A furniture brand sells recliners and care chairs, and has their drives made under contract. Their users can't work a lever, so they need an electric linear actuator under the seat that moves the chair at a button. It must stop when the button is released, hold the sitter without power, end its own travel both ways, and be quiet enough for a living room.

The chair is fixed. The drive end hangs on a 10 mm pin, with an 8 mm slot for the chair's lug and 26 mm of grip. It also rests on a cross rail 40 mm below the line of thrust. Two 5 mm screws, 68 mm apart and 542 mm from the pin, hold the far end to a plate 27 mm below that line. The linkage's brackets stand 96 mm apart. Each has an M10 bolt, with an M6 bolt 22.75 mm before and behind it. The M10 bolts start 155 mm from the pin. The brand's adapter gives 24 V, and up to 29 V at light load. Its handset reverses the polarity, and shorts the leads when released.

The maker builds furniture drives. Its moulds have no turning or unscrewing cores, and assembly is by hand with simple jigs.

| Need | Target or limit |
|---|---|
| Thrust, either way | 3,000 N; 4,000 N short peak |
| Speed without load | 7 mm/s |
| Travel | 345 mm ± 5 |
| Supply | 4 A running, 6 A starting |
| Duty | 2 minutes in 20 |
| Length, without the flexible lead | 650 mm at most |
| Width across the travel | 200 mm at most |
| Height | 110 mm at most |
| Mass | 3 kg at most |
| Protection | IP20, dry rooms |
| Volume | 60,000 a year |
| Cost ex works | €22 at most |

---

**What the chair leaves me**

The linkage needs 3,000 N along the travel, and the sitter's weight pushes back toward the pin. At 7 mm/s a stroke of 345 mm takes 49 s, so one trip out and back takes most of the two minutes of duty. The tightest size is the 155 mm from the pin to the bolts at the start of travel. With bosses and end walls round the bolts, the moving part is 66 mm long, so its rear face starts 122 mm from the pin. The whole drive must fit in front of that face.

**A driven point that starts close to the pin**

| Layout | Result |
|---|---|
| Rod extending from a tube | 345 mm of rod can't hide in 155 mm |
| Slider on a track, motor in line | Clevis 14 + motor 98 + bearing 12 = 124 mm, before any gearing |
| Slider on a track, motor across | Gearbox ends 87.5 mm from the pin |

I take the third. The motor makes the unit 177 mm wide, from the slider's far side to the end of the motor cover.

**From motor speed to 7 mm/s**

A 57 mm brushed motor runs at 2,940 rpm. One worm stage of 28:1 turns the drive through the right angle and leaves 105 rpm. A Tr16x4 screw makes that 105 × 4 / 60 = 7.0 mm/s. Spur gears would need several stages and a bevel pair.

With grease at a friction of 0.08, the screw needs 3,000 × 7 × tan(5.2° + 4.7°) = 3.7 N m. The worm is 63 % efficient (tan 8.5° / tan 13.3°), so the motor gives 3,680 / 28 / 0.63 = 209 N mm. About 21 N mm of drag brings that to 230 N mm, against a rating of 320. At 75 N mm an ampere above 0.5 A, this is 3.6 A. From rest, at a friction of 0.12, it is 330 N mm and 4.9 A.

**Holding the sitter without power**

A Tr16x2 screw would lock by itself. With a two-start worm of 14:1 for the same speed, it would ask about 280 N mm and 4.2 A, over the 4 A for running. I keep the lead of 4 mm and hold the motor's shaft instead. If friction falls to 0.05, 3,000 N turns the motor back with about 18 N mm. A wrap spring on the shaft should hold about 33 N mm and needs no supply. It grips only against a load toward the pin, which is where the sitter's weight pushes.

**Taking 3,000 N back to the pin**

With the slider fully out, the screw is a strut about 464 mm long. On its 11.5 mm root it buckles at π² × 205,000 × 858 / 464² = 8.1 kN. A Tr12x3 screw, with a root of 8.5 mm, would buckle at 2.4 kN.

One four-point ball bearing takes the thrust both ways. It fills the 12 mm between the gearbox's screw bosses. Ribs in both housing halves lead its load to the clevis, where the pin presses with 3,000 / (10 × 18) = 17 MPa.

A deep-groove 6301 would fit there too, but 3,000 N is 0.7 of its static rating of about 4.2 kN, over the usual 0.5 for pure thrust, and the 8 kN of a stall is nearly twice that rating. So the bearing has the 6301's size and balls, but a split inner ring and four-point contact at 35°. Its static rating is about 4.2 × cos 35° = 3.4 kN, and pure thrust counts 0.29 of its value: 0.9 kN at 3,000 N and 2.3 kN in a stall. It is made to order, and its maker has to confirm the rating.

The worm pushes along its own axis with 3,680 / 17.7 = 208 N, which rings on the motor's shaft pass to its bearings. A sintered bush steadies the worm's free tip.

**A slider that is its own nut**

A bronze nut would add a second piece to turn, tap and fasten in every unit. The cost aim decides for a moulded acetal slider with the thread tapped into it. About 46 mm of thread at full depth gives 11.5 turns, and 3,000 / (11.5 × π × 14 × 1.7) = 3.5 MPa on the flanks.

The nut hangs inside the track on two webs, each about 3 mm thick and 66 mm long. Their mean shear is 1,500 / 198 = 7.6 MPa. Six guide strips run with 0.15 mm of play, so that the track takes a moment before the nut does. Steel inserts take the bolts. Each lies behind a 5 mm acetal shoulder, against which its bolt draws it.

**Track, switches and wires in one section**

The track is 33 mm wide. Below it, a separate rail holds a plastic trough that catches grease. The webs pass through slots 5.5 mm high between track and rail. These profiles weigh about 0.3 kg; steel at the same section would add over 0.5 kg and could use up the mass limit, so track and rail are aluminium.

Two 10 A limit switches sit on a strip under the track's roof. They lie in series with the motor. A diode across each lets the slider leave that end again. They open with the slider at 157 and 497 mm, each give or take about 2.6 mm for the switch's ±0.8 mm at its lever, and it runs on 2 to 3 mm. The two motor wires run behind a fin, clear of the nut. Their terminals have different widths, so they can't be swapped. The lead's moulded sleeve locks into a keyhole in the end cap and takes pull and twist.

**Materials and processes**

At 60,000 a year, moulds and extrusion dies pay for themselves.

| Piece | Material | Process | What it asks of the shape |
|---|---|---|---|
| Gear housing, gear cover, foot, track collar, end cap | PA6-GF30 | Injection moulded | Draft, ribs, thin walls |
| Motor cover | PP | Injection moulded | Tapered cup |
| Switch carrier | PBT-GF30 | Injection moulded, pegs staked hot | Pegs that pass through the switches |
| Slider | Acetal | Moulded round its inserts, then drilled and tapped | Four slides; no unscrewing core |
| Worm wheel | Acetal | Blank moulded, reamed, hobbed | Plain rim, since no cavity turns |
| Track, lower rail | Aluminium 6063-T6 | Extruded, sawn, anodised | Constant section |
| Screw cover | PVC | Extruded, sawn | Constant section |
| Lead screw | Steel C45 | Thread rolled, ends turned, drilled, blackened | Bar of the thread's pitch diameter |

The motor is bought complete with worm, brake and radio suppression. Bearing, bush, inserts, switches, diodes and the split lead are bought too.

**Assembly and service**

1. Hook the lead's sleeve into the end cap. Fit switches and diodes to their carrier, solder on the lead and slide the carrier into the track. Screw on the end cap.
2. Slide on the slider, add lower rail and screw cover, and screw on the collar.
3. Build pin, wheel, washer, bearing and M8 retaining screw onto the lead screw. Grease this spindle and wind it into the slider.
4. Screw motor and motor cover to the housing from inside the gearbox.
5. Lay in the track unit, rolling the wheel into mesh, and join the terminals.
6. Close the cover with six screws. Fit the foot, whose long screw is the seventh through the halves.
7. Run to both ends; check current, noise and holding.

In the chair, the whole unit is exchanged. The motor can only be reached by opening the gearbox, which is the price of hidden screws.

**Check against the brief**

| Target | Verdict |
|---|---|
| 3,000 N | Missed as drawn. The motor has reserve, and so has the bearing if its maker confirms the rating, but the slider needs the stiff bracket named below |
| 4,000 N peak | Missed from rest: about 6.3 A against 6 A. In motion it needs about 4.5 A, over the 4 A for running. Question to the buyer: must the drive move 4,000 N, or only hold it? Moving it takes a stronger adapter, which also raises the 8 kN of a stall that bearing, screw, yoke and track joints must bear |
| 7 mm/s | Met: 7.0 without load; about 5.5 expected at full load |
| Travel 345 ± 5 mm | Missed at the switches' limits: 344 to 346 expected from nominal switches, about 339 to 351 with their tolerance. They need a closer operating point, or places on the carrier that can be set singly, since moving the whole carrier leaves the travel as it is; run-on to be tested |
| 4 A running, 6 A starting | Met at 3,000 N away from the pin: 3.6 and 4.9 A. To be tested toward it: the wrap spring drags with 33 N mm or more, which brings about 3.9 and 5.2 A |
| Duty | Motor torque within its rating: 230 of 320 N mm, about 254 toward the pin; heat under the cover and in the nut's thread to be tested |
| Holding without power | To be tested: about 33 N mm expected against 18, for loads toward the pin only |
| Stopping at release | To be tested: the handset shorts the motor, and 2 to 3 mm of run-on is expected |
| Chair's fixings | Met: 155 (nominal), 542, 96 and 68 mm as given, also pin 10, slot 8, grip 26, rail 40, plate 27 and M6 spacing 22.75 mm |
| Length | Met: 574 mm with the lead's sleeve |
| Width, height | Met: 177 and 95 mm |
| Mass | Met as drawn: estimated at 2.25 to 2.5 kg. That leaves 0.5 kg for the yoke, the stronger track joints and a thicker screw; to be weighed with them |
| IP20 | Met: slots 5.5 mm, largest opening 8.5 mm (the spare outlet), under 12.5 mm |
| Quietness | To be tested |
| 60,000 a year | Not shown: the processes suit it, but mould cycles and hand assembly times must be worked out |
| €22 | Not costed: prices for motor, special bearing and yoke are needed before release |

Two weak spots remain:

- **Slider:** if the chair uses two separate links, they bend the slider across its nut. I estimate about 60 MPa there, against a yield of 65, which leaves nothing for the peak or for long life. A stiff bracket joining both sides brings it to about 22 MPa. The chair is fixed, so the slider must bring its own: a steel yoke over the track, within the 96 mm, worked out for a jammed chair, which meets the 8 kN of a stall, and paid for in weight and cost. The model below still lacks this yoke, the stronger track joints, the thicker screw or current limit, and the closer or settable switches, and can't be released until it has them all.
- **Far stop:** if a switch fails, 6 A gives 412 N mm and drives the slider into the end cap with about 5.6 kN. At a friction of 0.05 the worm is 73 % efficient, and the push grows to (412 − 21) × 28 × 0.73 / (7 × tan 8.2°), about 8 kN. Two tapping screws hold that cap to the track, so it won't bear repeated stalls. The thrust bearing stays within its static rating, with 2.3 of 3.4 kN. The wheel's acetal teeth then carry about 450 N; their bending must be calculated, and the wheel strengthened if it is too high. The screwed joints at both ends of the track must be made strong enough for that push, and proved by repeated stalls. Against the cap the screw is a strut of 467.5 mm and buckles at 7.9 kN, so it must become thicker, or the drive get its own current limit below 6 A. The stalls must also show that it stays straight.

design.py (build123d, millimetres) builds the pieces and their assembly, and ends with product, the parts list, where each made piece names the folder of its shop programs. Its other words: bodies: what moves as one, the first standing still; joins: how the copies of a body hold; joints: a tree, each at 0 in the pose drawn; stops: copies that meet at the end of a range; couples: gears, screws, belts and cables; followers: pushed along until they touch; cables: drawn only; order: each copy with the way it comes from, and how far; show: about six seconds of the product at work; stands: false if it is held, hung or bolted down; mounted: what a wall, door or bench holds; set: formed after fitting; part_of: the larger machine; carries: the load of its use; yearly: how many are made in a year; spec: the ratings, loads, sizes and flows of such a product; drives: what moves each axis; tools: tool points with their payload. Part 1 of 2:

FILE: design.py
"""Track actuator for recliners, 24 V, 3000 N, 7 mm/s: a worm drive turns a lead screw, whose nut is the slider.

x runs along the motor from the gearbox's seam, y along the track from the clevis pin. Heights named _Z count from the screw's axis.
"""
import functools
import math

from build123d import *


DRAFT = 0.5
FIT = 0.1  # a side, where one moulding locates another
INSIDE_R, ROOT_R = 0.8, 0.5  # inside corners of the mouldings, and the roots of their ribs
AXIS_H = 40  # screw's axis over the sole of the foot

# Ratings
VOLTS, AMPS = 24, 4
THRUST, PEAK_THRUST, SPEED = 3000, 4000, 7
MOTOR_TORQUE, MOTOR_RPM = 320, 2940  # N mm for two minutes in twenty, and the speed without load

# Travel
STROKE = 345
RETRACTED = 155  # slider's centre from the clevis pin
EXTENDED = RETRACTED + STROKE
SLIDER_Y = 490

# Worm stage, 28 : 1
MODULE = 1.25
TEETH = 28
PRESSURE_ANGLE = 20
SHIFT = 0.25  # modules
TOOTH_GAIN, BACKLASH = 0.3, 0.2  # the plastic teeth are thicker than standard; both come off the steel thread
WORM_D = 8.5
HELIX = math.degrees(math.asin(MODULE / WORM_D))
WORM_LEAD = math.pi * MODULE / math.cos(math.radians(HELIX))
WHEEL_D = TEETH * MODULE / math.cos(math.radians(HELIX))
WHEEL_TIP_R = WHEEL_D / 2 + (1 + SHIFT) * MODULE
WORM_X = (-11, 14)
WORM_TIP_R = WORM_D / 2 + MODULE
WORM_TIP_D, WORM_TIP_X = 5, -21.5
TIP_BUSH_D, TIP_BUSH_L, TIP_BUSH_PLAY = 8, 8, 0.04  # DIN 1850-3 sintered bush

# Gearbox
MOTOR_Y, MOTOR_Z = 49, (WORM_D + WHEEL_D) / 2 + SHIFT * MODULE
HALF_W = 25
WALL = 2.5
FLOOR = HALF_W - WALL
REAR_Y, FRONT_Y = 15, 87.5
BOTTOM_Z, CREASE_Z, SHOULDER_Z = -25, 33.5, 45
CROWN_R = 32.8
HEEL_R, TOE_R, SHOULDER_R = 5, 6, 7
EDGE_R = 2.5
REAR_BEVEL = 2.5
OUTLET_D, OUTLET_ANGLE = 8.5, 139  # spare outlet for a lead at the rear
SEAT_SCREW_Y, SEAT_SCREW_Z = (20.5, 40.5), 17
TRACK_SCREW_Y, TRACK_SCREW_Z = 79.5, (-19.5, 28)
CROWN_SCREW = (SEAT_SCREW_Y[1], 45)
FOOT_SCREW = (SEAT_SCREW_Y[0], -SEAT_SCREW_Z)
COVER_SCREWS = [(SEAT_SCREW_Y[0], SEAT_SCREW_Z), *[(TRACK_SCREW_Y, z) for z in TRACK_SCREW_Z], *[(SEAT_SCREW_Y[1], side * SEAT_SCREW_Z) for side in (-1, 1)], CROWN_SCREW]
SPIGOTS = [*COVER_SCREWS[1:3], CROWN_SCREW]  # the bosses that align the halves
COVER_SCREW_D, COVER_SCREW_L, FOOT_SCREW_L = 3.9, 32, 38
COVER_PILOT_D, COVER_PILOT_L, COVER_CLEAR_D = 3.2, 21, 4.3
SINK_D, SINK_DEPTH, TOE_ANGLE = 9, 3.5, -60
BOSS_D, SPIGOT_D, SPIGOT_H = 8, 5.6, 1.5
RIB, WEB = 2, 2.6  # a web ties each boss to its wall
CRADLE_RIBS, CRADLE_RIB_PITCH, CRADLE_END_Y, CRADLE_BORE, CRADLE_WALL = 3, 7.5, 43, 25, 1.5
TIP_BOSS_D, TIP_BOSS_X = 13, 14
FENCE_Y, FENCE_Z = 56.2, 17.5  # a wall parts the wires' pocket from the gears
CLIP_Z, CLIP_GAP = 24.5, 2.2  # the wires are pressed into a slit behind it

# Clevis
PIN_D = 10
EAR_R, EAR_EDGE_R, EAR_LEAD_IN = 14, 1.5, 0.8
CLEVIS_W, CLEVIS_SLOT = 26, 8
EAR_WALL, EAR_SPOKE, EAR_SPOKES = 3, 2.4, 6

# Motor collar and motor cover
COLLAR_X, MOTOR_END_X, COLLAR_SEAM = 50, 129, 0.5
COLLAR_BORE_R = 29.8
LIP_R, LIP_H = 31.3, 2.5
CUP_R, CUP_WALL, CUP_EDGE_R, CUP_TAPER = 32.5, 2.2, 9, 1.4
LUG_R, LUG_ANGLES, LUG_W = 34, (33, 240), 7.5
LUG_L, LUG_RAMP = 29, 6
LUG_SCREW_D, LUG_SCREW_L, LUG_CLEAR_D, LUG_PILOT_D, LUG_PILOT_L = 2.9, 38, 3.2, 2.3, 27

# Motor, 24 V brushed, measured from its mounting face
MOTOR_X = 28
MOTOR_D, CAN_WALL = 57, 2.5  # the can carries the magnets' flux from pole to pole
SHIELD_L, SHIELD_WALL, CAN_END, MOTOR_L = 14, 3, 91, 98
PILOT_D, PILOT_H = 26, 2.8
MOTOR_SCREW_R, MOTOR_SCREW_D, MOTOR_SCREW_PITCH, MOTOR_SCREW_L, MOTOR_TAP_L = 18, 5, 0.8, 10, 9
SHAFT_D, SHIELD_BOSS_L = 8, 8
SHAFT_RING, RING_GROOVE_W, RING_GAP = (7.6, 10.6, 0.8), 0.9, 1  # DIN 471; one inside each bearing passes the worm's thrust to it
STACK_D, STACK_Z, STACK_SLOTS, WINDING_L = 42, (37, 78), 10, 9
MAGNET_Z, MAGNET_ANGLE, AIR_GAP = (33, 82), 130, 0.6
COMMUTATOR_D, COMMUTATOR_Z = 20, (15, 27)
BRUSH_W, BRUSH_L, BRUSH_Z, BRUSH_BOX_R = 6, 8, 21, 25.5
BRAKE_WIRE, BRAKE_TURNS, BRAKE_Z, BRAKE_LEG, BRAKE_HOOK = 0.6, 2.75, SHIELD_BOSS_L + 1.2, 11.2, 4  # a wrap spring on the shaft; its free bore is 7.7
TAB_Y, TAB_W, TAB_Z, TAB_T, TAB_L = (61.5, 67), (6.3, 4.8), 37.5, 0.8, 13  # push-on tabs of two widths, so that the wires cannot be swapped
TABS = list(zip(TAB_Y, TAB_W))
SLEEVE_RIM, SLEEVE_T, SLEEVE_L, SLEEVE_X = 1.3, 3.6, 19, 22

# Bearings: bore, outside, width
THRUST_BEARING, MOTOR_BEARING = (12, 37, 12), (8, 22, 7)  # a four-point bearing of the 6301's size, and 608
MOTOR_BEARING_Z = (0, MOTOR_L - CAN_WALL - MOTOR_BEARING[2])
RING_GROOVE_Z = (MOTOR_BEARING[2], MOTOR_BEARING_Z[1] - RING_GROOVE_W)
BEARING_Y = (sum(SEAT_SCREW_Y) - THRUST_BEARING[2]) / 2
SUPPORT_WASHER = (12.1, 18, 1.2)  # DIN 988; it gives the inner ring its full shoulder
RETAINER_D, RETAINER_PITCH, RETAINER_L, RETAINER_HEAD = 8, 1.25, 10, (14, 4.4, 5)  # ISO 7380-2 M8, in the lead screw's end
RETAINER_FLANGE_D, RETAINER_FLANGE_T = 17.8, 1.5
RETAINER_TAP_L, RETAINER_DRILL_D, RETAINER_DRILL_L = 12.5, 6.8, 15.5

# Lead screw Tr16x4 (ISO 2904) and worm wheel
SCREW_D, LEAD, FLANK_ANGLE = 16, 4, 30
BAR_D = SCREW_D - LEAD / 2  # the thread is rolled up from bar of its pitch diameter
SCREW_CREST_D, SCREW_ROOT_D, SCREW_GROOVE_W = 15.7, 11.5, 1.35  # the crest at the low limit of its tolerance
NUT_BORE_D, NUT_ROOT_D, NUT_GROOVE_W = 12.3, 16.2, 1.7  # the tap cuts less deep than the standard's 16.5, so the crest gives the rest of the 0.25 play
SCREW_Y = (BEARING_Y + 0.5, 547.5)  # it ends short of the bearing's face, so that the retaining screw clamps the inner ring
SEAT_Y = BEARING_Y + THRUST_BEARING[2]
SHOULDER_Y = SEAT_Y + SUPPORT_WASHER[2]
THREAD_Y, RUN_OUT = (63, 537), 2.5
JOURNAL_D = 10
DRIVE_PIN_D, DRIVE_PIN_L, DRIVE_PIN_WALL, DRIVE_PIN_Y = 5, 26, 1, 58  # ISO 8752 spring pin
WHEEL_W, WHEEL_PLAY = 10, 0.1
WHEEL_MID_Y = MOTOR_Y + 1.2  # the rim keeps clear of the screw bosses
WHEEL_Y = (SHOULDER_Y + WHEEL_PLAY, 61)
SMALL_HUB_D, LARGE_HUB_D, WHEEL_WEB, RIM_BORE_D = 19, 22.5, 2.5, 28.5

# Track, and under its slots the lower rail, in which the screw cover lies
TRACK_Y = (68.5, 545)  # both ends sit in sockets
TRACK_L = TRACK_Y[1] - TRACK_Y[0]
TRACK_W, TRACK_TOP_Z, TRACK_EDGE_Z, TRACK_R = 33, 22.5, 3, 4
GROOVES, GROOVE_PITCH, GROOVE_W, GROOVE_DEPTH = 3, 6, 1.6, 0.7
TRACK_WALL, TRACK_ROOF = 1.8, 2
PORT_X, PORT_Z, PORT_D, PORT_WALL, PORT_SLIT = 13, 6.5, 2.9, 1.4, 1.5
LEDGE_X, LEDGE_Z = 11.8, (17.2, 18.6)
TROUGH_Z, TROUGH_BEVEL = (-13.5, -2.5), 6.5
RAIL_WALL, LINER_WALL, LINER_PLAY = 1.2, 1, 0.1
RAIL_END_PLAY, LINER_END_PLAY = 0.4, 0.8  # at each end, for the saw's tolerance and for warm PVC
RAIL_L, LINER_L = TRACK_L - 2 * RAIL_END_PLAY, TRACK_L - 2 * LINER_END_PLAY
PORT_SCREW_D, PORT_SCREW_L, PORT_CLEAR_D = 3.5, 22, 4

# Track collar
FLANGE_W, FLANGE_Z, FLANGE_T = 41, (-18, 26.5), 3
SOCKET_L, SOCKET_WALL = 6.5, 2
BUSH_D, BUSH_BORE = 21, 16.3
WIRE_HOLE, WIRE_HOLE_W, WIRE_HOLE_H = (11.3, 15.3), 6, 10  # a sleeved terminal passes it

# End cap
CAP_Y = (537, 551)
CAP_W, CAP_TOP_Z, CAP_BOTTOM_Z, CAP_R = 42, 25, -27, 3
WING_W, WING_TOP_Z, WING_R = 78, -12, 10
FIXING_X, FIXING_Y, FIXING_D, FIXING_L = 34, 542, 4.2, 12  # for 5 mm screws from the chair's frame
PORT_SINK_D, PORT_SINK_DEPTH, PORT_BOSS_D = 7.2, 3.3, 10.6
JOURNAL_BOSS_D, JOURNAL_BORE = 15, 10.2
CARRIER_STOP_X, CARRIER_STOP_H = -8, 5
GROMMET = (9.5, 17)
GROMMET_D, GROMMET_WAIST_D, GROMMET_L = 8, 6.5, 9
GROMMET_NECK, GROMMET_FLANGE = (6.5, 6), (10, 9, 2.5)  # both are square, against twist
KEYHOLE_PLAY = 0.2  # round the flange, in the window by which it enters
KEYHOLE_X = GROMMET[0] - (GROMMET_NECK[0] + GROMMET_FLANGE[0]) / 2 - KEYHOLE_PLAY
JACKET_Y = CAP_Y[1] - WALL - GROMMET_FLANGE[2]

# Slider
SLIDER_W, SLIDER_L = 96, 66
SLIDER_TOP_Z, SLIDER_SHOULDER_Z, SLIDER_BOTTOM_Z = 27, 18.5, -16
BRIDGE_W, SOLE_W, ARCH_Z = 39, 9, -4.5
BRIDGE_TOP_Z, DECK_Z = 25.2, 16.8
SLIDER_RIBS, SLIDER_RIB = 7, 2.2
TUNNEL_PLAY, GUIDE_PLAY = 0.25, 0.15  # six flat guide strips stand in the tunnel
GUIDE_W, SIDE_GUIDE_Z, ROOF_GUIDE_X, FOOT_GUIDE_X = 3, 11, 10, 14
WEB_Z, NUT_D = -0.25, 21.4
NUT_SINK_D, NUT_SINK_L = 16.5, 10  # the thread runs out slowly, which spares its last crests
NUT_ROOT_R = (3, 0.6)  # over and under the nut's webs, which carry the bending between the links on the two sides
HAUNCH_Z, HAUNCH_W, HAUNCH_ANGLE, HAUNCH_R = -1.8, 27, 55, 1.5  # ribs under the webs keep the nut's ends round
HAUNCH_BAYS = ((0, 17.5), (20, 22.5), (25.5, 28))  # from the middle outward, cored from below
INSERT_L, INSERT_TAP_L, INSERT_SPAN = 22, 18, 45.5  # closed inserts, M10 in the middle of each side and M6 before and behind it
INSERT_SINK, BOLT_PLAY = 5, 0.3  # each is moulded in behind a shoulder, against which its bolt draws it: M10 to 8 N m, M6 to 2.5 N m, with thread lock
LARGE_INSERT, SMALL_INSERT = (10, 1.5, 13.5), (6, 1, 8.5)  # thread, pitch, outside
LARGE_BOSS_D, SMALL_BOSS_D = 20, 13.5
BOSS_RIB_Y = (LARGE_BOSS_D + INSERT_SPAN - SMALL_BOSS_D) / 4  # under the wings a rib stands midway between the bosses
INSERTS = [(0, LARGE_INSERT, LARGE_BOSS_D), *[(side * INSERT_SPAN / 2, SMALL_INSERT, SMALL_BOSS_D) for side in (-1, 1)]]
CAM_X, CAM_STEM_X, CAM_Z = (-11.3, -5.45), -8.5, (14.1, 17.1)  # a ledge on a stem, which presses the switches' levers
CAM_L, CAM_RAMP, CAM_RISE = 62, 8, 4.8

# Limit switches on their carrier
CARRIER_T, CARRIER_Z, CARRIER_BEVEL = 1.5, 18.8, 0.9
CARRIER_SIDE_PLAY, CARRIER_END_PLAY = 0.2, 0.6
CARRIER_W = TRACK_W - 2 * (TRACK_WALL + CARRIER_SIDE_PLAY)
FIN_X, FIN_T, FIN_H, FIN_GAP, SHORT_FIN_L = 10.5, 1.2, 9, 26, 24
TONGUE_X, TONGUE_H = (KEYHOLE_X - GROMMET_FLANGE[0] / 2, GROMMET[0] - GROMMET_FLANGE[0] / 2 - KEYHOLE_PLAY), 6  # it shuts the end cap's window and locks the grommet
SWITCH_L, SWITCH_H, SWITCH_T = 19.8, 9.5, 6.4
SWITCH_HOLE_D, SWITCH_HOLE_PITCH, SWITCH_HOLE_H = 2.35, 9.5, 2.9
PEG_D, STAKE_D, STAKE_H = 2.2, 4, 1
LUG_PITCH, SOLDER_LUG_L, SOLDER_LUG_T = 16, 4, 0.5
LEVER_PIVOT, LEVER_L, LEVER_ANGLE, LEVER_W, LEVER_T, LEVER_NOSE_R = (-8.5, 9.9), 15, 20, 3.6, 0.3, 1.35
LEVER_TRAVEL = 20  # degrees; the nose stands 13.5 over the holes, the switch opens at 10.7 +-0.8, and the cam presses it to 8.75, or 9.2 with all play taken up
SWITCH_X, SWITCH_Z = 6, CARRIER_Z - SWITCH_T / 2
TRIP_REACH = 10  # the cam's crest runs along the lever, and opens the switch this far from the pivot
TRIP = CAM_L / 2 - CAM_RAMP - TRIP_REACH - LEVER_PIVOT[0]  # the switch from the slider's centre as it opens
COAST = (2, 3)  # the slider runs on 2 mm at 24 V; before the end cap it has room for the 3 mm of a 29 V adapter
SWITCH_Y = (RETRACTED + COAST[0] - TRIP, EXTENDED - COAST[1] + TRIP)
DIODE_D, DIODE_L, DIODE_LEAD_D, DIODE_DROP = 5.3, 9.5, 1.3, 3  # DO-201AD

# Foot
FOOT_X, FOOT_Y, FOOT_TOP_Z = (-39, 43), (17, 41.5), -27
FOOT_WALL, FOOT_WINDOW_W = 3.2, 11
TAB_TOP_Z, FOOT_TAB_T = -13.5, 3
FOOT_CELLS = 4
FAR_SCREW_L = 13  # a second tab and screw hold the foot on the motor's side

# Lead
LEAD_D, TAIL_D, WIRE_D = 4.5, 3.6, 1.8
DUCT_X, DUCT_Y, RED_Z, BLACK_Z = 13, 84.5, 14.8, 11.5  # the wires run behind the carrier's fin
LOOP_Y = 60.5  # they rise through the slit into their pocket
SPLITTER, SPLITTER_STEP = (22, 33, 16), (18, 4, 12)
DIMPLE_PITCH, DIMPLE_D = (10.5, 13), 2
DIN_D, DIN_L, DIN_RELIEF_L, DIN_RIBS = 17, 31, 18, 5
DIN_SHELL_D, DIN_CORE_D, DIN_DEPTH, DIN_PIN_R, DIN_PIN_D = 15.2, 11.6, 9, 3.5, 1.5  # DIN 41524, five poles over 180 degrees
PLUG, PLUG_RELIEF_L = (9, 29, 15), 14
PLUG_PIN_L, PLUG_PIN_PITCH, PLUG_PIN_D, PLUG_BLADE = 9, 7, 1.5, (4.4, 1.5)  # DIN 41529

BASE = (Align.CENTER, Align.CENTER, Align.MIN)
TOP = (Align.CENTER, Align.CENTER, Align.MAX)
SIDES = (-1, 1)
MOTOR = (MOTOR_Y, MOTOR_Z)
SLOPE = math.tan(math.radians(DRAFT))


def polar(centre, radius, angle):
    return centre[0] + radius * math.cos(math.radians(angle)), centre[1] + radius * math.sin(math.radians(angle))


LUGS = [polar(MOTOR, LUG_R, angle) for angle in LUG_ANGLES]
MOTOR_SCREWS = [(MOTOR_Y, MOTOR_Z + side * MOTOR_SCREW_R) for side in SIDES]
CROWN_ANGLE = math.degrees(math.atan2(CROWN_SCREW[1] - MOTOR_Z, CROWN_SCREW[0] - MOTOR_Y))
PORTS = [(side * PORT_X, PORT_Z) for side in SIDES]
PEGS = [(SWITCH_X - SWITCH_HOLE_H, y - TRACK_Y[0] + side * SWITCH_HOLE_PITCH / 2) for y in SWITCH_Y for side in SIDES]
FLANGE_SLOT = [face + side * (FIT + FLOOR * SLOPE) for face, side in zip((TRACK_Y[0] - FLANGE_T, TRACK_Y[0]), SIDES)]


def level(z):
    return Plane.XY.offset(z)


def across(y):
    """A plane square to the track, seen from the gearbox: a negative amount extrudes toward the end cap."""
    return Plane.XZ.offset(-y)


def span(x0, x1, y0, y1, radius=0, mode=Mode.ADD):
    """A rectangle between its edges, in the open sketch."""
    with Locations(((x0 + x1) / 2, (y0 + y1) / 2)):
        if radius:
            RectangleRounded(abs(x1 - x0), abs(y1 - y0), radius, mode=mode)
        else:
            Rectangle(abs(x1 - x0), abs(y1 - y0), mode=mode)


def corners(sketch, *points):
    return [sketch.vertices().sort_by_distance((*point, 0))[0] for point in points]


def round_corners(radius=INSIDE_R):
    """Rounds every corner of the pockets in the open sketch."""
    offset(amount=-radius)
    offset(amount=radius)


def extrude_drafted(part, amount, angle=DRAFT, mode=Mode.ADD):
    """Extrudes the part's open sketch with mould draft: it narrows as it leaves its plane."""
    solids = []
    for face, plane in zip(part.pending_faces, part.pending_face_planes):
        way = plane.z_dir * math.copysign(1, amount)
        solid = Solid.extrude(face, plane.z_dir * amount)
        solids.append(solid.draft([f for f in solid.faces() if abs(f.normal_at().dot(way)) < 0.5], Plane(plane.origin, z_dir=way), angle))
    part.pending_faces, part.pending_face_planes = [], []
    add(solids, mode=mode)


def groove_turn(root_d, open_d, root_w, angle, lead):
    """One right-hand turn of a thread's groove about z, from its root out to where it is open."""
    open_w = root_w + abs(open_d - root_d) * math.tan(math.radians(angle / 2))
    with BuildPart() as groove:
        with BuildLine():
            path = Helix(lead, lead, root_d / 2)
        with BuildSketch(Plane.XZ):
            Polygon((root_d / 2, -root_w / 2), (open_d / 2, -open_w / 2), (open_d / 2, open_w / 2), (root_d / 2, root_w / 2), align=None)
        sweep(path=path, is_frenet=True)
    return groove.part


# ---- Gearbox. Its halves are built with x along the track, y up and z along the motor.

def gearbox_outline(inset=0):
    def tangent(point, side):
        dy, dz = point[0] - MOTOR_Y, point[1] - MOTOR_Z
        return polar(MOTOR, CROWN_R, math.degrees(math.atan2(dz, dy) + side * math.acos(CROWN_R / math.hypot(dy, dz))))

    crease, heel, toe, shoulder = (REAR_Y, CREASE_Z), (REAR_Y, BOTTOM_Z), (FRONT_Y, BOTTOM_Z), (FRONT_Y, SHOULDER_Z)
    with BuildSketch() as outline:
        with BuildLine():
            Polyline(tangent(crease, -1), crease, heel, toe, shoulder, tangent(shoulder, 1))
            ThreePointArc(tangent(shoulder, 1), polar(MOTOR, CROWN_R, 90), tangent(crease, -1))
        make_face()
        for corner, radius in ((heel, HEEL_R), (toe, TOE_R), (shoulder, SHOULDER_R)):
            fillet(corners(outline, corner), radius)
        if inset:
            offset(amount=-inset)
    return outline.sketch


def ear_outline(inset=0):
    with BuildSketch() as outline:
        Circle(EAR_R - inset)
        span(0, REAR_Y + WALL / 4 - inset, inset - EAR_R, EAR_R - inset)
    return outline.sketch


def track_envelope(grow=0):
    """Round track and lower rail together."""
    half, bottom = TRACK_W / 2, TROUGH_Z[0]
    with BuildSketch() as outline:
        span(-half, half, bottom, TRACK_TOP_Z)
        fillet(corners(outline, (-half, TRACK_TOP_Z), (half, TRACK_TOP_Z)), TRACK_R)
        chamfer(corners(outline, (-half, bottom), (half, bottom)), TROUGH_BEVEL)
        if grow:
            offset(amount=grow, kind=Kind.INTERSECTION)
    return outline.sketch


def track_notch(grow, y0, y1):
    """Half the track's way through a wall of the gearbox, opening toward the seam."""
    half, top, bottom = TRACK_W / 2 + grow, TRACK_TOP_Z + grow, TROUGH_Z[0] - grow
    bevel, opening = TROUGH_BEVEL + grow / 2, (half + 1) * SLOPE * 1.5
    with BuildPart() as notch:
        with BuildSketch(Plane.YZ.offset(y0)) as section:
            Polygon((bottom - opening, -1), (top + opening, -1), (top, half), (bottom + bevel, half), (bottom, half - bevel), align=None)
            fillet(corners(section, (top, half)), TRACK_R + grow)
        extrude(amount=y1 - y0)
    return notch.part


def gearbox_room():
    """The inside of either half, round its ribs and screw bosses."""
    race = THRUST_BEARING[1] / 2
    with BuildSketch() as ribs:
        for side in SIDES:  # the cradle traps the thrust bearing and leads its load to the ear
            span(REAR_Y, SEAT_SCREW_Y[1], side * (race - 1), side * (race + CRADLE_WALL))
        for y0, y1 in ((BEARING_Y - RIB, BEARING_Y + 0.2), (SEAT_Y - 0.2, SEAT_Y + WALL)):
            span(y0, y1, -race, race)
        for y0, y1 in ((REAR_Y, BEARING_Y - 1), (SEAT_Y + 1, CRADLE_END_Y)):
            with Locations(((y0 + y1) / 2, 0)), GridLocations(0, CRADLE_RIB_PITCH, 1, CRADLE_RIBS):
                Rectangle(y1 - y0, RIB)
        span(BEARING_Y, SEAT_Y, -RIB / 2, RIB / 2)
        with Locations(*COVER_SCREWS, FOOT_SCREW):
            Circle(BOSS_D / 2)
        with Locations(polar(CROWN_SCREW, BOSS_D / 2, CROWN_ANGLE)):
            Rectangle(BOSS_D / 2 + 1, WEB, rotation=CROWN_ANGLE)
        span(REAR_Y, FOOT_SCREW[0] + WEB / 2, BOTTOM_Z, -SEAT_SCREW_Z)
        span(SEAT_SCREW_Y[1] - WEB / 2, SEAT_SCREW_Y[1] + WEB / 2, BOTTOM_Z, -SEAT_SCREW_Z)
        span(TRACK_SCREW_Y, FRONT_Y, BOTTOM_Z, TRACK_SCREW_Z[0] + WEB / 2)
        span(TRACK_SCREW_Y, FRONT_Y, TRACK_SCREW_Z[1] - WEB / 2, TRACK_SCREW_Z[1] + WEB / 2)
        for face, side in zip(FLANGE_SLOT, SIDES):  # the slot for the track collar's flange
            span(face, face + side * RIB, BOTTOM_Z, TRACK_SCREW_Z[1])
        span(FLANGE_SLOT[0] - RIB, TRACK_SCREW_Y, TRACK_SCREW_Z[1] - RIB / 2, TRACK_SCREW_Z[1] + RIB / 2)
        span(FENCE_Y, FENCE_Y + RIB, FENCE_Z, MOTOR_Z + CROWN_R)
        for wall, side in zip((FENCE_Y, FLANGE_SLOT[0]), SIDES):  # the lips of the wires' slit
            span(wall, LOOP_Y + side * CLIP_GAP / 2, CLIP_Z, CLIP_Z + RIB)
    with BuildPart() as room:
        with BuildSketch():
            add(gearbox_outline(WALL))
            add(ribs.sketch, mode=Mode.SUBTRACT)
            round_corners()
        extrude_drafted(room, FLOOR)
        fillet(room.edges().group_by(Axis.Z)[-1], ROOT_R)
    return room.part


def ear():
    with BuildPart() as lug:
        with BuildSketch():
            add(ear_outline())
        extrude_drafted(lug, CLEVIS_W / 2)
        rim = lug.faces().sort_by(Axis.Z)[-1].edges().sort_by(Axis.X)[:-1]
        fillet(rim, EAR_EDGE_R)
        with BuildSketch(Plane.XZ):
            with Locations((-CLEVIS_SLOT / 2, 0)):  # the slot has a round root, and its full width at the mouth
                SlotOverall(2 * EAR_R + CLEVIS_SLOT, CLEVIS_SLOT)
        extrude(amount=EAR_R + 1, both=True, mode=Mode.SUBTRACT)
        with BuildSketch(Plane.XZ):  # lead-in for the chair's lug
            r, z = EAR_R + EAR_LEAD_IN, CLEVIS_SLOT / 2 - EAR_LEAD_IN
            Polygon((r - 3 * EAR_LEAD_IN, z), (r, z), (r, z + 3 * EAR_LEAD_IN), align=None)
        add(revolve(axis=Axis.Z, revolution_arc=180, mode=Mode.PRIVATE), rotation=(0, 0, 90), mode=Mode.SUBTRACT)
        with BuildSketch():  # cored from the slot
            add(ear_outline(EAR_WALL))
            Circle(PIN_D / 2 + EAR_WALL, mode=Mode.SUBTRACT)
            with PolarLocations(EAR_R, EAR_SPOKES):
                Rectangle(2 * EAR_R, EAR_SPOKE, mode=Mode.SUBTRACT)
        extrude_drafted(lug, CLEVIS_W / 2 - EAR_WALL, mode=Mode.SUBTRACT)
        Cylinder(PIN_D / 2 + FIT, CLEVIS_W, mode=Mode.SUBTRACT)
    return lug.part


@functools.cache
def gearbox_half():
    """What housing and cover share."""
    rear, front = FLANGE_SLOT
    with BuildPart() as half:
        with BuildSketch():
            add(gearbox_outline())
        extrude_drafted(half, HALF_W)
        fillet(half.faces().sort_by(Axis.Z)[-1].edges(), EDGE_R)
        add(gearbox_room(), mode=Mode.SUBTRACT)
        with BuildPart(mode=Mode.SUBTRACT) as bay:  # the cradle's ribs make room for the retaining screw and the wheel's hub
            with BuildSketch():
                add(gearbox_outline(WALL))
            extrude_drafted(bay, FLOOR)
            with Locations(Plane.YZ):
                Cylinder(CRADLE_BORE / 2, MOTOR_Y, align=BASE, mode=Mode.INTERSECT)
        with Locations(Plane.YZ.offset((BEARING_Y + SEAT_Y) / 2)):  # seat of the thrust bearing
            Cylinder(THRUST_BEARING[1] / 2 + 0.02, THRUST_BEARING[2] + 2 * FIT, mode=Mode.SUBTRACT)
        add(track_notch(FIT, FRONT_Y - WALL - 1, FRONT_Y + 1), mode=Mode.SUBTRACT)
        add(track_notch(SOCKET_WALL + 2 * FIT, front - 1, front + RIB + 1), mode=Mode.SUBTRACT)
        add(track_notch(1, rear - RIB - 1, rear + 1), mode=Mode.SUBTRACT)
        with Locations(Plane((*polar(MOTOR, CROWN_R, OUTLET_ANGLE), 0), z_dir=(*polar((0, 0), 1, OUTLET_ANGLE), 0))):
            Cylinder(OUTLET_D / 2, 2 * WALL + 2, mode=Mode.SUBTRACT)
            with Locations((0, 0, -0.8)):
                Cone(OUTLET_D / 2, OUTLET_D / 2 + 1.5, 1.5, align=BASE, mode=Mode.SUBTRACT)
        add(ear())
    return half.part


def lug_outlines(centre):
    """The two ribs that run from the collar onto the motor cover and hide its screws."""
    with BuildSketch() as outline:
        for angle in LUG_ANGLES:
            with Locations(polar(centre, LUG_R - LUG_W / 2, angle)):
                SlotCenterToCenter(LUG_W, LUG_W, rotation=angle)
    return outline.sketch


def make_gear_housing():
    with BuildPart() as housing:
        add(gearbox_half())
        with BuildPart() as collar:
            with BuildSketch(level(FLOOR + 0.3)):
                with Locations(MOTOR):
                    Circle(CROWN_R - (FLOOR + 0.3) * SLOPE - 0.05)
                add(lug_outlines(MOTOR))
            extrude(amount=COLLAR_X - FLOOR - 0.3, taper=DRAFT)
            chamfer(collar.faces().sort_by(Axis.Z)[-1].edges(), COLLAR_SEAM)  # the groove at the motor cover's mouth
            with Locations((*MOTOR, COLLAR_X)):
                Cone(LIP_R, LIP_R - FIT, LIP_H, align=BASE)
        with BuildSketch(level(HALF_W)):  # room for the motor, round its pilot ring and two pads
            with Locations(MOTOR):
                Circle(COLLAR_BORE_R)
        extrude_drafted(housing, COLLAR_X + LIP_H - HALF_W, -0.7, Mode.SUBTRACT)
        with BuildSketch(level(HALF_W)):
            with Locations(MOTOR):
                Circle(PILOT_D / 2 + RIB)
            with Locations(*MOTOR_SCREWS):
                Circle(MOTOR_SCREW_D + RIB)
            with Locations(MOTOR):
                Circle(PILOT_D / 2 + 0.05, mode=Mode.SUBTRACT)
        extrude_drafted(housing, MOTOR_X - HALF_W)
        with Locations(level(FLOOR - 0.01)):  # worm, motor screws, tabs and the motor cover's screws pass the floor
            with Locations(MOTOR):
                Cylinder(WORM_TIP_R + 0.6, WALL + 1, align=BASE, mode=Mode.SUBTRACT)
            with Locations(*MOTOR_SCREWS):
                Cylinder(MOTOR_SCREW_D, WALL + 0.01, align=BASE, mode=Mode.SUBTRACT)
                Cylinder(MOTOR_SCREW_D / 2 + 0.25, MOTOR_X - FLOOR + 1, align=BASE, mode=Mode.SUBTRACT)
            for y, width in TABS:
                with Locations((y, TAB_Z)):
                    Box(SLEEVE_T, width + 2 * SLEEVE_RIM, WALL + 1, align=BASE, mode=Mode.SUBTRACT)
            with Locations(*LUGS):
                Cone(LUG_CLEAR_D / 2, LUG_CLEAR_D / 2 + 0.3, COLLAR_X - FLOOR + 0.1, align=BASE, mode=Mode.SUBTRACT)
        with Locations(*SPIGOTS):
            Cone(SPIGOT_D / 2 - 0.1, SPIGOT_D / 2, SPIGOT_H, align=TOP)
        with Locations(*[(*at, COVER_PILOT_L) for at in COVER_SCREWS]):
            Cone(COVER_PILOT_D / 2 + 0.1, COVER_PILOT_D / 2 - 0.12, COVER_PILOT_L + SPIGOT_H, align=TOP, mode=Mode.SUBTRACT)
        with Locations(FOOT_SCREW, Location((*FOOT_SCREW, HALF_W), (180, 0, 0))):
            Cone(COVER_PILOT_D / 2 + 0.1, COVER_PILOT_D / 2 - 0.02, HALF_W / 2, align=BASE, mode=Mode.SUBTRACT)
    return housing.part


def foot_notch(grow=0):
    """The foot screw's counterbore, open to the rear: it keys the foot."""
    with BuildSketch() as outline:
        with Locations(FOOT_SCREW):
            Circle(SINK_D / 2 + grow)
        span(REAR_Y - 1, FOOT_SCREW[0], FOOT_SCREW[1] - SINK_D / 2 - grow, FOOT_SCREW[1] + SINK_D / 2 + grow)
    return outline.sketch


def toe_notch(grow=0):
    """The counterbore at the front lower corner breaks out through the edge."""
    with BuildSketch() as outline:
        with Locations(polar((TRACK_SCREW_Y, TRACK_SCREW_Z[0]), SINK_D / 2, TOE_ANGLE)):
            Rectangle(SINK_D, SINK_D + 2 * grow, rotation=TOE_ANGLE)
    return outline.sketch


def make_gear_cover():
    seat = HALF_W - SINK_DEPTH
    with BuildPart() as cover:
        add(gearbox_half())
        with BuildSketch(level(seat - WALL)):  # pads behind the counterbores
            with Locations(*COVER_SCREWS, FOOT_SCREW):
                Circle(SINK_D / 2 + RIB)
            add(gearbox_outline(WALL / 2), mode=Mode.INTERSECT)
        extrude_drafted(cover, SINK_DEPTH + 0.3, -DRAFT)
        with BuildSketch(level(TIP_BOSS_X)):  # seat of the bush for the worm's tip, tied to the fence and the nearest boss
            with Locations(MOTOR):
                Circle(TIP_BOSS_D / 2)
            span(MOTOR_Y, FENCE_Y + RIB / 2, MOTOR_Z - TIP_BUSH_D / 2, MOTOR_Z + TIP_BUSH_D / 2)
            span(SEAT_SCREW_Y[1], MOTOR_Y, SEAT_SCREW_Z, MOTOR_Z)
        extrude_drafted(cover, FLOOR + 0.4 - TIP_BOSS_X, -DRAFT)
        with Locations((*MOTOR, TIP_BOSS_X)):
            Cylinder(TIP_BUSH_D / 2 - 0.025, TIP_BUSH_L, align=BASE, mode=Mode.SUBTRACT)
            Cylinder(WORM_TIP_D / 2 + 0.5, FLOOR - TIP_BOSS_X, align=BASE, mode=Mode.SUBTRACT)
            Cone(TIP_BUSH_D / 2 + 0.5, TIP_BUSH_D / 2 - 0.1, 0.6, align=BASE, mode=Mode.SUBTRACT)
        with BuildSketch(Plane.XZ.offset(-SEAT_SCREW_Z)):
            Polygon((REAR_Y - 1, HALF_W - REAR_BEVEL - 1.2), (REAR_Y + REAR_BEVEL + 1.2, HALF_W + 1), (REAR_Y - 1, HALF_W + 1), align=None)
        extrude(amount=2 * SEAT_SCREW_Z, mode=Mode.SUBTRACT)
        with BuildSketch(level(seat)):
            with Locations(*COVER_SCREWS):
                Circle(SINK_D / 2)
            add([toe_notch(), foot_notch()])
        extrude_drafted(cover, SINK_DEPTH + 1, -1, Mode.SUBTRACT)
        with Locations(*COVER_SCREWS, FOOT_SCREW):
            Cone(COVER_CLEAR_D / 2 + 0.15, COVER_CLEAR_D / 2 - 0.1, HALF_W, align=BASE, mode=Mode.SUBTRACT)
        with Locations(*SPIGOTS):
            Cone(SPIGOT_D / 2 + 0.07, SPIGOT_D / 2 - 0.03, SPIGOT_H + 0.3, align=BASE, mode=Mode.SUBTRACT)
        mirror(about=Plane.XY, mode=Mode.REPLACE)
    return cover.part


def make_motor_cover():
    length = MOTOR_END_X - COLLAR_X
    lug_tip = LUG_R + LUG_W / 2
    with BuildPart() as cup:
        with BuildSketch():
            add(lug_outlines((0, 0)))
        extrude(amount=LUG_L + LUG_RAMP, taper=DRAFT)
        with BuildSketch(Plane.XZ):  # the ribs run out in a ramp
            Polygon((0, 0), (lug_tip + 1, 0), (lug_tip + 1, LUG_L - 1.2), (CUP_R - 1, LUG_L + LUG_RAMP), (0, LUG_L + LUG_RAMP), align=None)
        revolve(axis=Axis.Z, mode=Mode.INTERSECT)
        with BuildSketch(Plane.XZ) as outside:
            Polygon((0, 0), (CUP_R, 0), (CUP_R - CUP_TAPER, length), (0, length), align=None)
            fillet(corners(outside, (CUP_R, length)), CUP_EDGE_R)
        revolve(axis=Axis.Z)
        with BuildSketch(Plane.XZ) as inside:
            bore, rebate = CUP_R - CUP_WALL, LIP_R + FIT
            Polygon((0, 0), (rebate + FIT, 0), (rebate, LIP_H + 0.3), (bore, LIP_H + 0.3), (bore - CUP_TAPER, length - CUP_WALL), (0, length - CUP_WALL), align=None)
            fillet(corners(inside, (bore, length)), CUP_EDGE_R - CUP_WALL)
        revolve(axis=Axis.Z, mode=Mode.SUBTRACT)
        with Locations(*[polar((0, 0), LUG_R, angle) for angle in LUG_ANGLES]):
            Cone(LUG_PILOT_D / 2 + 0.1, LUG_PILOT_D / 2 - 0.16, LUG_PILOT_L, align=BASE, mode=Mode.SUBTRACT)
    return cup.part


def make_foot():
    """The bar under the gearbox; its origin is on the screw's axis, in the seam, at its rear face."""
    depth, sole = FOOT_Y[1] - FOOT_Y[0], -AXIS_H
    window = (sole + FOOT_WALL, FOOT_TOP_Z - FOOT_WALL)
    cells = (FOOT_X[0] + FOOT_WALL + FOOT_WINDOW_W + RIB, FOOT_X[1] - FOOT_WALL - FOOT_WINDOW_W - RIB)
    pitch = (cells[1] - cells[0] + RIB) / FOOT_CELLS
    tab, screw = -HALF_W - FOOT_TAB_T, (FOOT_SCREW[0] - FOOT_Y[0], FOOT_SCREW[1])
    with BuildPart() as foot:
        with BuildSketch(across(0)):
            span(*FOOT_X, sole, FOOT_TOP_Z, 0.8)
            for side in SIDES:
                span(side * tab, -side * HALF_W, FOOT_TOP_Z - 1, TAB_TOP_Z, 0.8)
        extrude_drafted(foot, -depth)
        with BuildSketch(Plane.YZ.offset(tab - 1)):  # the tabs' far corners are round
            span(depth - 3, depth + 1, TAB_TOP_Z - 3.2, TAB_TOP_Z + 1)
            with Locations((depth - 3, TAB_TOP_Z - 3.2)):
                Circle(3, mode=Mode.SUBTRACT)
        extrude(amount=2 * (1 - tab), mode=Mode.SUBTRACT)
        with BuildSketch(across(0)):  # two pads bear under the gearbox
            for side in SIDES:
                span(side * CLEVIS_W / 2 - RIB / 2, side * CLEVIS_W / 2 + RIB / 2, FOOT_TOP_Z - 1, BOTTOM_Z)
        extrude_drafted(foot, -depth)
        with BuildSketch(Plane.YZ.offset(tab + 1)):  # key that fills the cover's notch
            with Locations((-FOOT_Y[0], 0)):
                add(foot_notch(-FIT))
            span(0, depth, FOOT_TOP_Z, TAB_TOP_Z + 2, mode=Mode.INTERSECT)
        extrude(amount=FOOT_TAB_T - 1 + SINK_DEPTH)
        with BuildSketch(across(depth)):
            span(FOOT_X[0] + FOOT_WALL, cells[0] - RIB, *window, INSIDE_R)
            span(cells[1] + RIB, FOOT_X[1] - FOOT_WALL, *window, INSIDE_R)
        extrude_drafted(foot, depth, mode=Mode.SUBTRACT)
        with BuildSketch(across(depth)):  # cored from the far side
            with Locations((sum(cells) / 2, sum(window) / 2)), GridLocations(pitch, 0, FOOT_CELLS, 1):
                RectangleRounded(pitch - RIB, window[1] - window[0], INSIDE_R + 0.4)
        extrude_drafted(foot, depth - FOOT_WALL, mode=Mode.SUBTRACT)
        fillet(foot.edges().filter_by_position(Axis.Y, FOOT_WALL - 0.01, FOOT_WALL + 0.01).filter_by_position(Axis.Z, sole + 1, FOOT_TOP_Z - 1), INSIDE_R)
        with Locations(Plane.YZ.offset(tab - 1)), Locations(screw):
            Cylinder(COVER_CLEAR_D / 2, 2 * (1 - tab), align=BASE, mode=Mode.SUBTRACT)
    return foot.part


# ---- Track. Its pieces are built as they lie, about the screw's axis.

def track_section():
    half, inner, ceiling = TRACK_W / 2, TRACK_W / 2 - TRACK_WALL, TRACK_TOP_Z - TRACK_ROOF
    port_r = PORT_D / 2 + PORT_WALL
    with BuildSketch() as section:
        span(-half, half, TRACK_EDGE_Z, TRACK_TOP_Z)
        fillet(corners(section, (-half, TRACK_TOP_Z), (half, TRACK_TOP_Z)), TRACK_R)
        span(-inner, inner, -ceiling, ceiling, 1.5, Mode.SUBTRACT)
        with Locations((0, TRACK_TOP_Z)), GridLocations(GROOVE_PITCH, 0, GROOVES, 1):
            RectangleRounded(GROOVE_W, 2 * GROOVE_DEPTH, 0.4, mode=Mode.SUBTRACT)
        for side in SIDES:  # ledges for the switch carrier, and screw ports on the sliding feet
            span(side * LEDGE_X, side * (half - 1), *LEDGE_Z, 0.5)
            span(side * (PORT_X - PORT_D / 2), side * half, TRACK_EDGE_Z, PORT_Z)
            with Locations((side * PORT_X, PORT_Z)):
                Circle(port_r)
                Circle(PORT_D / 2, mode=Mode.SUBTRACT)
            with Locations(polar((side * PORT_X, PORT_Z), port_r / 2 + 0.3, 90 + side * 55)):
                Rectangle(port_r + 0.6, PORT_SLIT, rotation=90 + side * 55, mode=Mode.SUBTRACT)
        fillet(corners(section, *[(side * x, TRACK_EDGE_Z) for side in SIDES for x in (half, PORT_X - PORT_D / 2)]), 0.5)
    return section.sketch


def trough_section(inset, wall):
    with BuildSketch() as section:
        add(track_envelope())
        fillet(section.vertices().filter_by(lambda v: v.Y < 0), TRACK_R)
        if inset:
            offset(amount=-inset)
        add(offset(section.sketch, -wall, mode=Mode.PRIVATE), mode=Mode.SUBTRACT)
        span(-TRACK_W, TRACK_W, TROUGH_Z[1], TRACK_W, mode=Mode.SUBTRACT)
        fillet(section.vertices().group_by(Axis.Y)[-1], 0.4)
    return section.sketch


def rail_section():
    return trough_section(0, RAIL_WALL)


def screw_cover_section():
    return trough_section(RAIL_WALL + LINER_PLAY, LINER_WALL)


def make_track():
    with BuildPart() as track:
        with BuildSketch(across(0)):
            add(track_section())
        extrude(amount=-TRACK_L)
    return track.part


def make_lower_rail():
    with BuildPart() as rail:
        with BuildSketch(across(0)):
            add(rail_section())
        extrude(amount=-RAIL_L)
    return rail.part


def make_screw_cover():
    """The dark strip in the slots; it catches the screw's grease."""
    with BuildPart() as trough:
        with BuildSketch(across(0)):
            add(screw_cover_section())
        extrude(amount=-LINER_L)
    return trough.part


def socket_outline():
    """Takes the ends of track and lower rail; two spacers keep the slots between them open."""
    with BuildSketch() as outline:
        add(track_envelope(FIT))
        for side in SIDES:
            span(side * (TRACK_W / 2 - RAIL_WALL - LINER_WALL), side * TRACK_W, TROUGH_Z[1] + FIT, TRACK_EDGE_Z - FIT, mode=Mode.SUBTRACT)
    return outline.sketch


def make_track_collar():
    # It closes the track's end inside the gearbox; its bush steadies the screw under a shock
    with BuildPart() as collar:
        with BuildSketch(across(0)):
            span(-FLANGE_W / 2, FLANGE_W / 2, *FLANGE_Z, TRACK_R)
        extrude_drafted(collar, FLANGE_T, 1)
        with BuildSketch(across(0)):
            add(track_envelope(SOCKET_WALL + FIT))
            add(socket_outline(), mode=Mode.SUBTRACT)
            Circle(BUSH_D / 2)
        extrude_drafted(collar, -SOCKET_L, 1)
        roots = collar.faces().filter_by(Plane.XZ).filter_by_position(Axis.Y, -0.1, 0.1).sort_by(lambda face: face.bounding_box().size.X)
        fillet([edge for face in roots for wire in face.inner_wires() for edge in wire.edges()], ROOT_R)
        with Locations(across(SOCKET_L)):
            Cylinder(BUSH_BORE / 2, SOCKET_L + FLANGE_T, align=BASE, mode=Mode.SUBTRACT)
        with Locations(across(-FLANGE_T)):
            Cone(BUSH_BORE / 2, BUSH_BORE / 2 + 0.6, 0.6, align=TOP, mode=Mode.SUBTRACT)
        with BuildSketch(across(0)):
            with Locations(*PORTS):
                Circle(PORT_CLEAR_D / 2)
            with Locations(WIRE_HOLE):
                RectangleRounded(WIRE_HOLE_W, WIRE_HOLE_H, 2)
        extrude(amount=FLANGE_T, mode=Mode.SUBTRACT)
    return collar.part


def cap_outline():
    body, wing = CAP_W / 2, WING_W / 2
    with BuildSketch() as outline:
        span(-body, body, CAP_BOTTOM_Z, CAP_TOP_Z)
        span(-wing, wing, CAP_BOTTOM_Z, WING_TOP_Z)
        fillet(corners(outline, *[(side * body, WING_TOP_Z) for side in SIDES]), WING_R)
        fillet(corners(outline, *[(side * body, CAP_TOP_Z) for side in SIDES]), CAP_R)
        fillet(corners(outline, *[(side * wing, z) for side in SIDES for z in (WING_TOP_Z, CAP_BOTTOM_Z)]), 1)
    return outline.sketch


def make_end_cap():
    """Its origin is on the screw's axis, in the face that looks toward the slider."""
    depth, stop = CAP_Y[1] - CAP_Y[0], TRACK_Y[1] - CAP_Y[0]
    floor, fixing_y = depth - WALL, FIXING_Y - CAP_Y[0]
    with BuildPart() as cap:
        with BuildSketch(across(0)):
            add(cap_outline())
        extrude_drafted(cap, -depth)
        fillet(cap.faces().sort_by(Axis.Y)[-1].edges(), 0.8)
        with BuildSketch(across(floor)):
            add(socket_outline())
        extrude_drafted(cap, floor, -DRAFT, Mode.SUBTRACT)
        with BuildSketch(across(0)):  # the wings are cored round their fixing bosses
            add(offset(cap_outline(), -WALL, kind=Kind.INTERSECTION, mode=Mode.PRIVATE))
            add(track_envelope(WALL), mode=Mode.SUBTRACT)
            span(-WING_W, WING_W, WING_TOP_Z + WALL, WING_W, mode=Mode.SUBTRACT)
            with Locations((0, WING_TOP_Z)):
                with GridLocations(2 * FIXING_X, 0, 2, 1):
                    Rectangle(FIXING_D + 2 * WALL, CAP_W, mode=Mode.SUBTRACT)
                with GridLocations(TRACK_W / 3, 0, 3, 1):
                    Rectangle(RIB, CAP_W, mode=Mode.SUBTRACT)
            for side in SIDES:
                span(side * (TRACK_W / 2 - 0.7), side * (CAP_W / 2 - RIB), TROUGH_Z[1] + 1.4, TRACK_EDGE_Z - 1.4)
            round_corners()
        extrude_drafted(cap, -floor, 1, Mode.SUBTRACT)
        with BuildSketch(across(depth)):
            for side in SIDES:
                span(side * (FIXING_X - FIXING_D / 2), side * (WING_W / 2 - WALL), CAP_BOTTOM_Z + WALL, WING_TOP_Z - WALL, 1)
        extrude_drafted(cap, depth - fixing_y - FIXING_D / 2 - WALL, mode=Mode.SUBTRACT)
        with BuildSketch(across(stop)):  # stops for the track and the switch carrier, and the pocket in which the screw's end runs
            with Locations(*PORTS):
                Circle(PORT_BOSS_D / 2)
            span(-RIB / 2, RIB / 2, TROUGH_Z[0] - 1, 0)
            span(CARRIER_STOP_X - RIB / 2, CARRIER_STOP_X + RIB / 2, TRACK_TOP_Z - CARRIER_STOP_H, TRACK_TOP_Z + 1)
        extrude_drafted(cap, stop - floor - 0.5, -DRAFT)
        with BuildSketch(across(1)):
            Circle(JOURNAL_BOSS_D / 2)
        extrude_drafted(cap, 0.5 - floor, -DRAFT)
        with Locations(across(1)):
            Cone(JOURNAL_BORE / 2, JOURNAL_BORE / 2 + 0.11, floor - 1, align=TOP, mode=Mode.SUBTRACT)
            Cone(JOURNAL_BORE / 2, JOURNAL_BORE / 2 + 0.7, 0.7, align=TOP, mode=Mode.SUBTRACT)
        with Locations(across(depth)):
            with Locations(*PORTS):
                Cylinder(PORT_SINK_D / 2, PORT_SINK_DEPTH, align=BASE, mode=Mode.SUBTRACT)
                Cylinder(PORT_CLEAR_D / 2, depth - stop, align=BASE, mode=Mode.SUBTRACT)
        with BuildSketch(across(depth)):  # keyhole: the grommet's flange enters by the window, and its neck slides into the slot
            with Locations((KEYHOLE_X, GROMMET[1])):
                RectangleRounded(GROMMET_FLANGE[0] + 2 * KEYHOLE_PLAY, GROMMET_FLANGE[1] + 2 * KEYHOLE_PLAY, INSIDE_R)
            span(KEYHOLE_X, GROMMET[0] + GROMMET_NECK[0] / 2, GROMMET[1] - GROMMET_NECK[1] / 2, GROMMET[1] + GROMMET_NECK[1] / 2, 1)
        extrude(amount=WALL, mode=Mode.SUBTRACT)
        with Locations(*[(side * FIXING_X, fixing_y, CAP_BOTTOM_Z) for side in SIDES]):
            Cone(FIXING_D / 2 + 0.1, FIXING_D / 2 - 0.12, FIXING_L, align=BASE, mode=Mode.SUBTRACT)
    return cap.part


def carrier_moulding(peg_l):
    """A strip under the track's roof, with pegs for the switches, a fin that keeps the wires off the nut, and a tongue beside the lead's grommet."""
    ends = (CARRIER_END_PLAY, TRACK_L - CARRIER_END_PLAY)
    tip = CAP_Y[1] - TRACK_Y[0] - CARRIER_END_PLAY
    near, far = (y - TRACK_Y[0] for y in SWITCH_Y)
    with BuildPart() as carrier:
        with BuildSketch():
            span(-CARRIER_W / 2, CARRIER_W / 2, *ends, 2)
            span(*TONGUE_X, ends[1] - 1, tip)
        extrude(amount=CARRIER_T, taper=2)
        chamfer(carrier.faces().sort_by(Axis.Z)[-1].edges(), CARRIER_BEVEL)
        with BuildSketch():
            for y0, y1 in ((near - FIN_GAP - SHORT_FIN_L, near - FIN_GAP), (near + FIN_GAP, far - FIN_GAP)):
                span(FIN_X - FIN_T / 2, FIN_X + FIN_T / 2, y0, y1)
        extrude_drafted(carrier, -FIN_H)
        with BuildSketch():
            span(*TONGUE_X, tip - FIN_T, tip)
            span(TONGUE_X[1] - FIN_T, TONGUE_X[1], ends[1], tip)
        extrude_drafted(carrier, -TONGUE_H)
        with Locations(*PEGS):
            Cylinder(PEG_D / 2, peg_l, align=TOP)
    return carrier.part


def make_switch_carrier():
    """Its pegs are staked hot over the switches."""
    with BuildPart() as carrier:
        add(carrier_moulding(SWITCH_T))
        with Locations(*[(*peg, -SWITCH_T) for peg in PEGS]):
            Cylinder(STAKE_D / 2, STAKE_H, align=TOP)
    return carrier.part

# ---- Slider

def slider_outline():
    half, bridge = SLIDER_W / 2, BRIDGE_W / 2
    right = [(bridge, ARCH_Z), (half - SOLE_W, SLIDER_BOTTOM_Z), (half, SLIDER_BOTTOM_Z), (half, SLIDER_SHOULDER_Z), (bridge, SLIDER_TOP_Z)]
    with BuildSketch() as outline:
        Polygon(*right, *[(-x, z) for x, z in reversed(right)], align=None)
        fillet(corners(outline, (-bridge, SLIDER_TOP_Z), (bridge, SLIDER_TOP_Z)), 12)
    return outline.sketch


def nut_haunches():
    """Three ribs at each end of the nut, across its lower half and its webs."""
    with BuildPart() as haunches:
        with BuildSketch(across(0)) as section:
            with Locations((0, HAUNCH_Z)):
                Trapezoid(HAUNCH_W, NUT_D / 2 + HAUNCH_Z, HAUNCH_ANGLE, rotation=180, align=(Align.CENTER, Align.MIN))
            fillet(section.vertices().group_by(Axis.Y)[0], HAUNCH_R)
            span(-BRIDGE_W / 2, BRIDGE_W / 2, HAUNCH_Z, 0)
            fillet(corners(section, *[(side * HAUNCH_W / 2, HAUNCH_Z) for side in SIDES]), HAUNCH_R)
        extrude(amount=SLIDER_L / 2, both=True)
        with BuildSketch():
            for bay in HAUNCH_BAYS:
                span(-SLIDER_W / 2, SLIDER_W / 2, *bay)
            mirror(about=Plane.XZ)
        extrude_drafted(haunches, SLIDER_BOTTOM_Z, -1, Mode.SUBTRACT)
    return haunches.part


def slider_tunnel():
    """The room for the track in one half of the slider, round the nut and the cam; it opens toward the end, for draft."""
    half, roof = TRACK_W / 2 + TUNNEL_PLAY, TRACK_TOP_Z + TUNNEL_PLAY
    with BuildPart() as tunnel:
        with BuildSketch(across(0)) as section:
            span(-half, half, TRACK_EDGE_Z - TUNNEL_PLAY, roof)
            fillet(corners(section, (-half, roof), (half, roof)), TRACK_R)
            Circle(NUT_D / 2, mode=Mode.SUBTRACT)
            fillet(corners(section, *[(side * NUT_D / 2, TRACK_EDGE_Z) for side in SIDES]), NUT_ROOT_R[0])
            span(CAM_STEM_X, CAM_X[1], 0, CAM_Z[1], mode=Mode.SUBTRACT)
            span(*CAM_X, *CAM_Z, mode=Mode.SUBTRACT)
        extrude_drafted(tunnel, -SLIDER_L / 2, -DRAFT)
        with BuildSketch(across(0)):  # the guide strips have no draft, so that the track takes a moment before the nut does
            for side in SIDES:
                span(side * (TRACK_W / 2 + GUIDE_PLAY), side * (half + 1), SIDE_GUIDE_Z - GUIDE_W / 2, SIDE_GUIDE_Z + GUIDE_W / 2)
                span(side * ROOF_GUIDE_X - GUIDE_W / 2, side * ROOF_GUIDE_X + GUIDE_W / 2, TRACK_TOP_Z + GUIDE_PLAY, roof + 1)
                span(side * FOOT_GUIDE_X - GUIDE_W / 2, side * FOOT_GUIDE_X + GUIDE_W / 2, TRACK_EDGE_Z - 1, TRACK_EDGE_Z - GUIDE_PLAY)
        extrude(amount=-SLIDER_L / 2, mode=Mode.SUBTRACT)
        with BuildSketch(level(NUT_D / 2)):  # the cam's ramp
            crest, tip = CAM_L / 2 - CAM_RAMP, CAM_L / 2
            face = CAM_X[1] - crest * SLOPE
            Polygon((face + CAM_RISE, crest - CAM_RAMP), (face + CAM_RISE, SLIDER_L / 2), (CAM_X[0] - 0.5, SLIDER_L / 2), (CAM_X[0] - 0.5, tip), (face - CAM_RISE, tip), align=None)
        extrude(amount=CAM_Z[1] + 1 - NUT_D / 2)
    return tunnel.part


def insert_body(outside):
    # Three knurled bands; the grooves between them anchor it. The knurl is drawn plain
    with BuildPart() as body:
        Cylinder(outside / 2, INSERT_L, align=TOP)
        with Locations(*[(0, 0, -band * INSERT_L / 3 - 1) for band in (1, 2)]):
            add(make_ring(outside - 1, outside + 1, 2), mode=Mode.SUBTRACT)
    return body.part


def slider_pockets():
    """The pockets in the right side, and the room for the inserts in their bosses."""
    with BuildPart() as pockets:
        with BuildSketch(Plane.YZ.offset(SLIDER_W / 2)):
            span(WALL - SLIDER_L / 2, SLIDER_L / 2 - WALL, WALL / 2, DECK_Z - WALL)
            for y, _, boss in INSERTS:
                with Locations((y, 0)):
                    Circle(boss / 2, mode=Mode.SUBTRACT)
                    Rectangle(RIB, 2 * DECK_Z, mode=Mode.SUBTRACT)
            round_corners(RIB / 2)
        extrude_drafted(pockets, (BRIDGE_W - SLIDER_W) / 2)
        fillet(pockets.edges().group_by(Axis.X)[0], ROOT_R)
        for y, (thread, _, outside), _ in INSERTS:
            with Locations(Plane.YZ.offset(SLIDER_W / 2)), Locations((y, 0)):
                Cone(thread / 2, thread / 2 + 0.7, 0.7, align=TOP)
                Cone((thread + BOLT_PLAY) / 2, (thread + BOLT_PLAY) / 2 + 0.05, INSERT_SINK, align=TOP)
                with Locations((0, 0, -INSERT_SINK)):
                    add(insert_body(outside))
    return pockets.part


@functools.cache
def slider_blank():
    """The slider as moulded, without the nut's bore."""
    half, bridge, length = SLIDER_W / 2, BRIDGE_W / 2, SLIDER_L / 2
    pitch = (SLIDER_L - SLIDER_RIB) / (SLIDER_RIBS - 1)
    flank = TRACK_W / 2 + 0.4
    with BuildPart() as top_bays:
        with BuildSketch(level(DECK_Z)):
            with GridLocations(0, pitch, 1, SLIDER_RIBS - 1):
                Rectangle(SLIDER_W + 2, pitch - SLIDER_RIB)
        extrude_drafted(top_bays, SLIDER_TOP_Z + 1 - DECK_Z, -1)
        with BuildSketch(across(-length)) as hump:
            with Locations((0, DECK_Z - 1)):
                Trapezoid(BRIDGE_W + 0.3, BRIDGE_TOP_Z - DECK_Z + 1, 88, align=(Align.CENTER, Align.MIN))
            fillet(hump.vertices().group_by(Axis.Y)[-1], TRACK_R + 2)
        extrude(amount=-SLIDER_L, mode=Mode.SUBTRACT)
        fillet(top_bays.edges().filter_by(lambda edge: edge.center().Z < SLIDER_TOP_Z and abs(edge.center().X) < half), ROOT_R)
    with BuildPart() as under_bays:
        with BuildSketch(level(-WALL / 2)):
            ribs = (0, BOSS_RIB_Y, 2 * pitch, 3 * pitch)
            for y0, y1 in zip(ribs, ribs[1:]):
                span(bridge + 0.4, half - WALL, y0 + SLIDER_RIB / 2, y1 - SLIDER_RIB / 2, INSIDE_R)
            mirror(about=Plane.XZ)
        extrude_drafted(under_bays, SLIDER_BOTTOM_Z, -1)
        fillet(under_bays.edges().group_by(Axis.Z)[-1], ROOT_R)
    with BuildPart() as slider:
        with BuildSketch(across(-length)) as section:
            add(slider_outline())
            with Locations((0, WEB_Z)):  # room for the screw cover
                Trapezoid(2 * flank + 0.4, 10, 89, align=(Align.CENTER, Align.MAX), mode=Mode.SUBTRACT)
            Circle(NUT_D / 2)
            fillet(corners(section, *[(side * NUT_D / 2, WEB_Z) for side in SIDES]), NUT_ROOT_R[1])
        extrude(amount=-SLIDER_L)
        add(nut_haunches())
        add(top_bays.part, mode=Mode.SUBTRACT)
        add([under_bays.part, under_bays.part.mirror(Plane.YZ)], mode=Mode.SUBTRACT)
        for y, _, boss in INSERTS:
            for side in SIDES:
                with Locations(Plane.YZ.offset(side * (half + flank + 0.6) / 2)), Locations((y, 0)):
                    Cylinder(boss / 2 - 0.1, half - flank - 0.6)
        add([slider_tunnel(), slider_tunnel().mirror(Plane.XZ)], mode=Mode.SUBTRACT)
        add([slider_pockets(), slider_pockets().mirror(Plane.YZ)], mode=Mode.SUBTRACT)
        with Locations(*[Plane((0, side * length, 0), z_dir=(0, side, 0)) for side in SIDES]):  # the thread's lead-in
            Cone(NUT_BORE_D / 2 - FIT, NUT_SINK_D / 2, NUT_SINK_L, align=TOP, mode=Mode.SUBTRACT)
    return slider.part
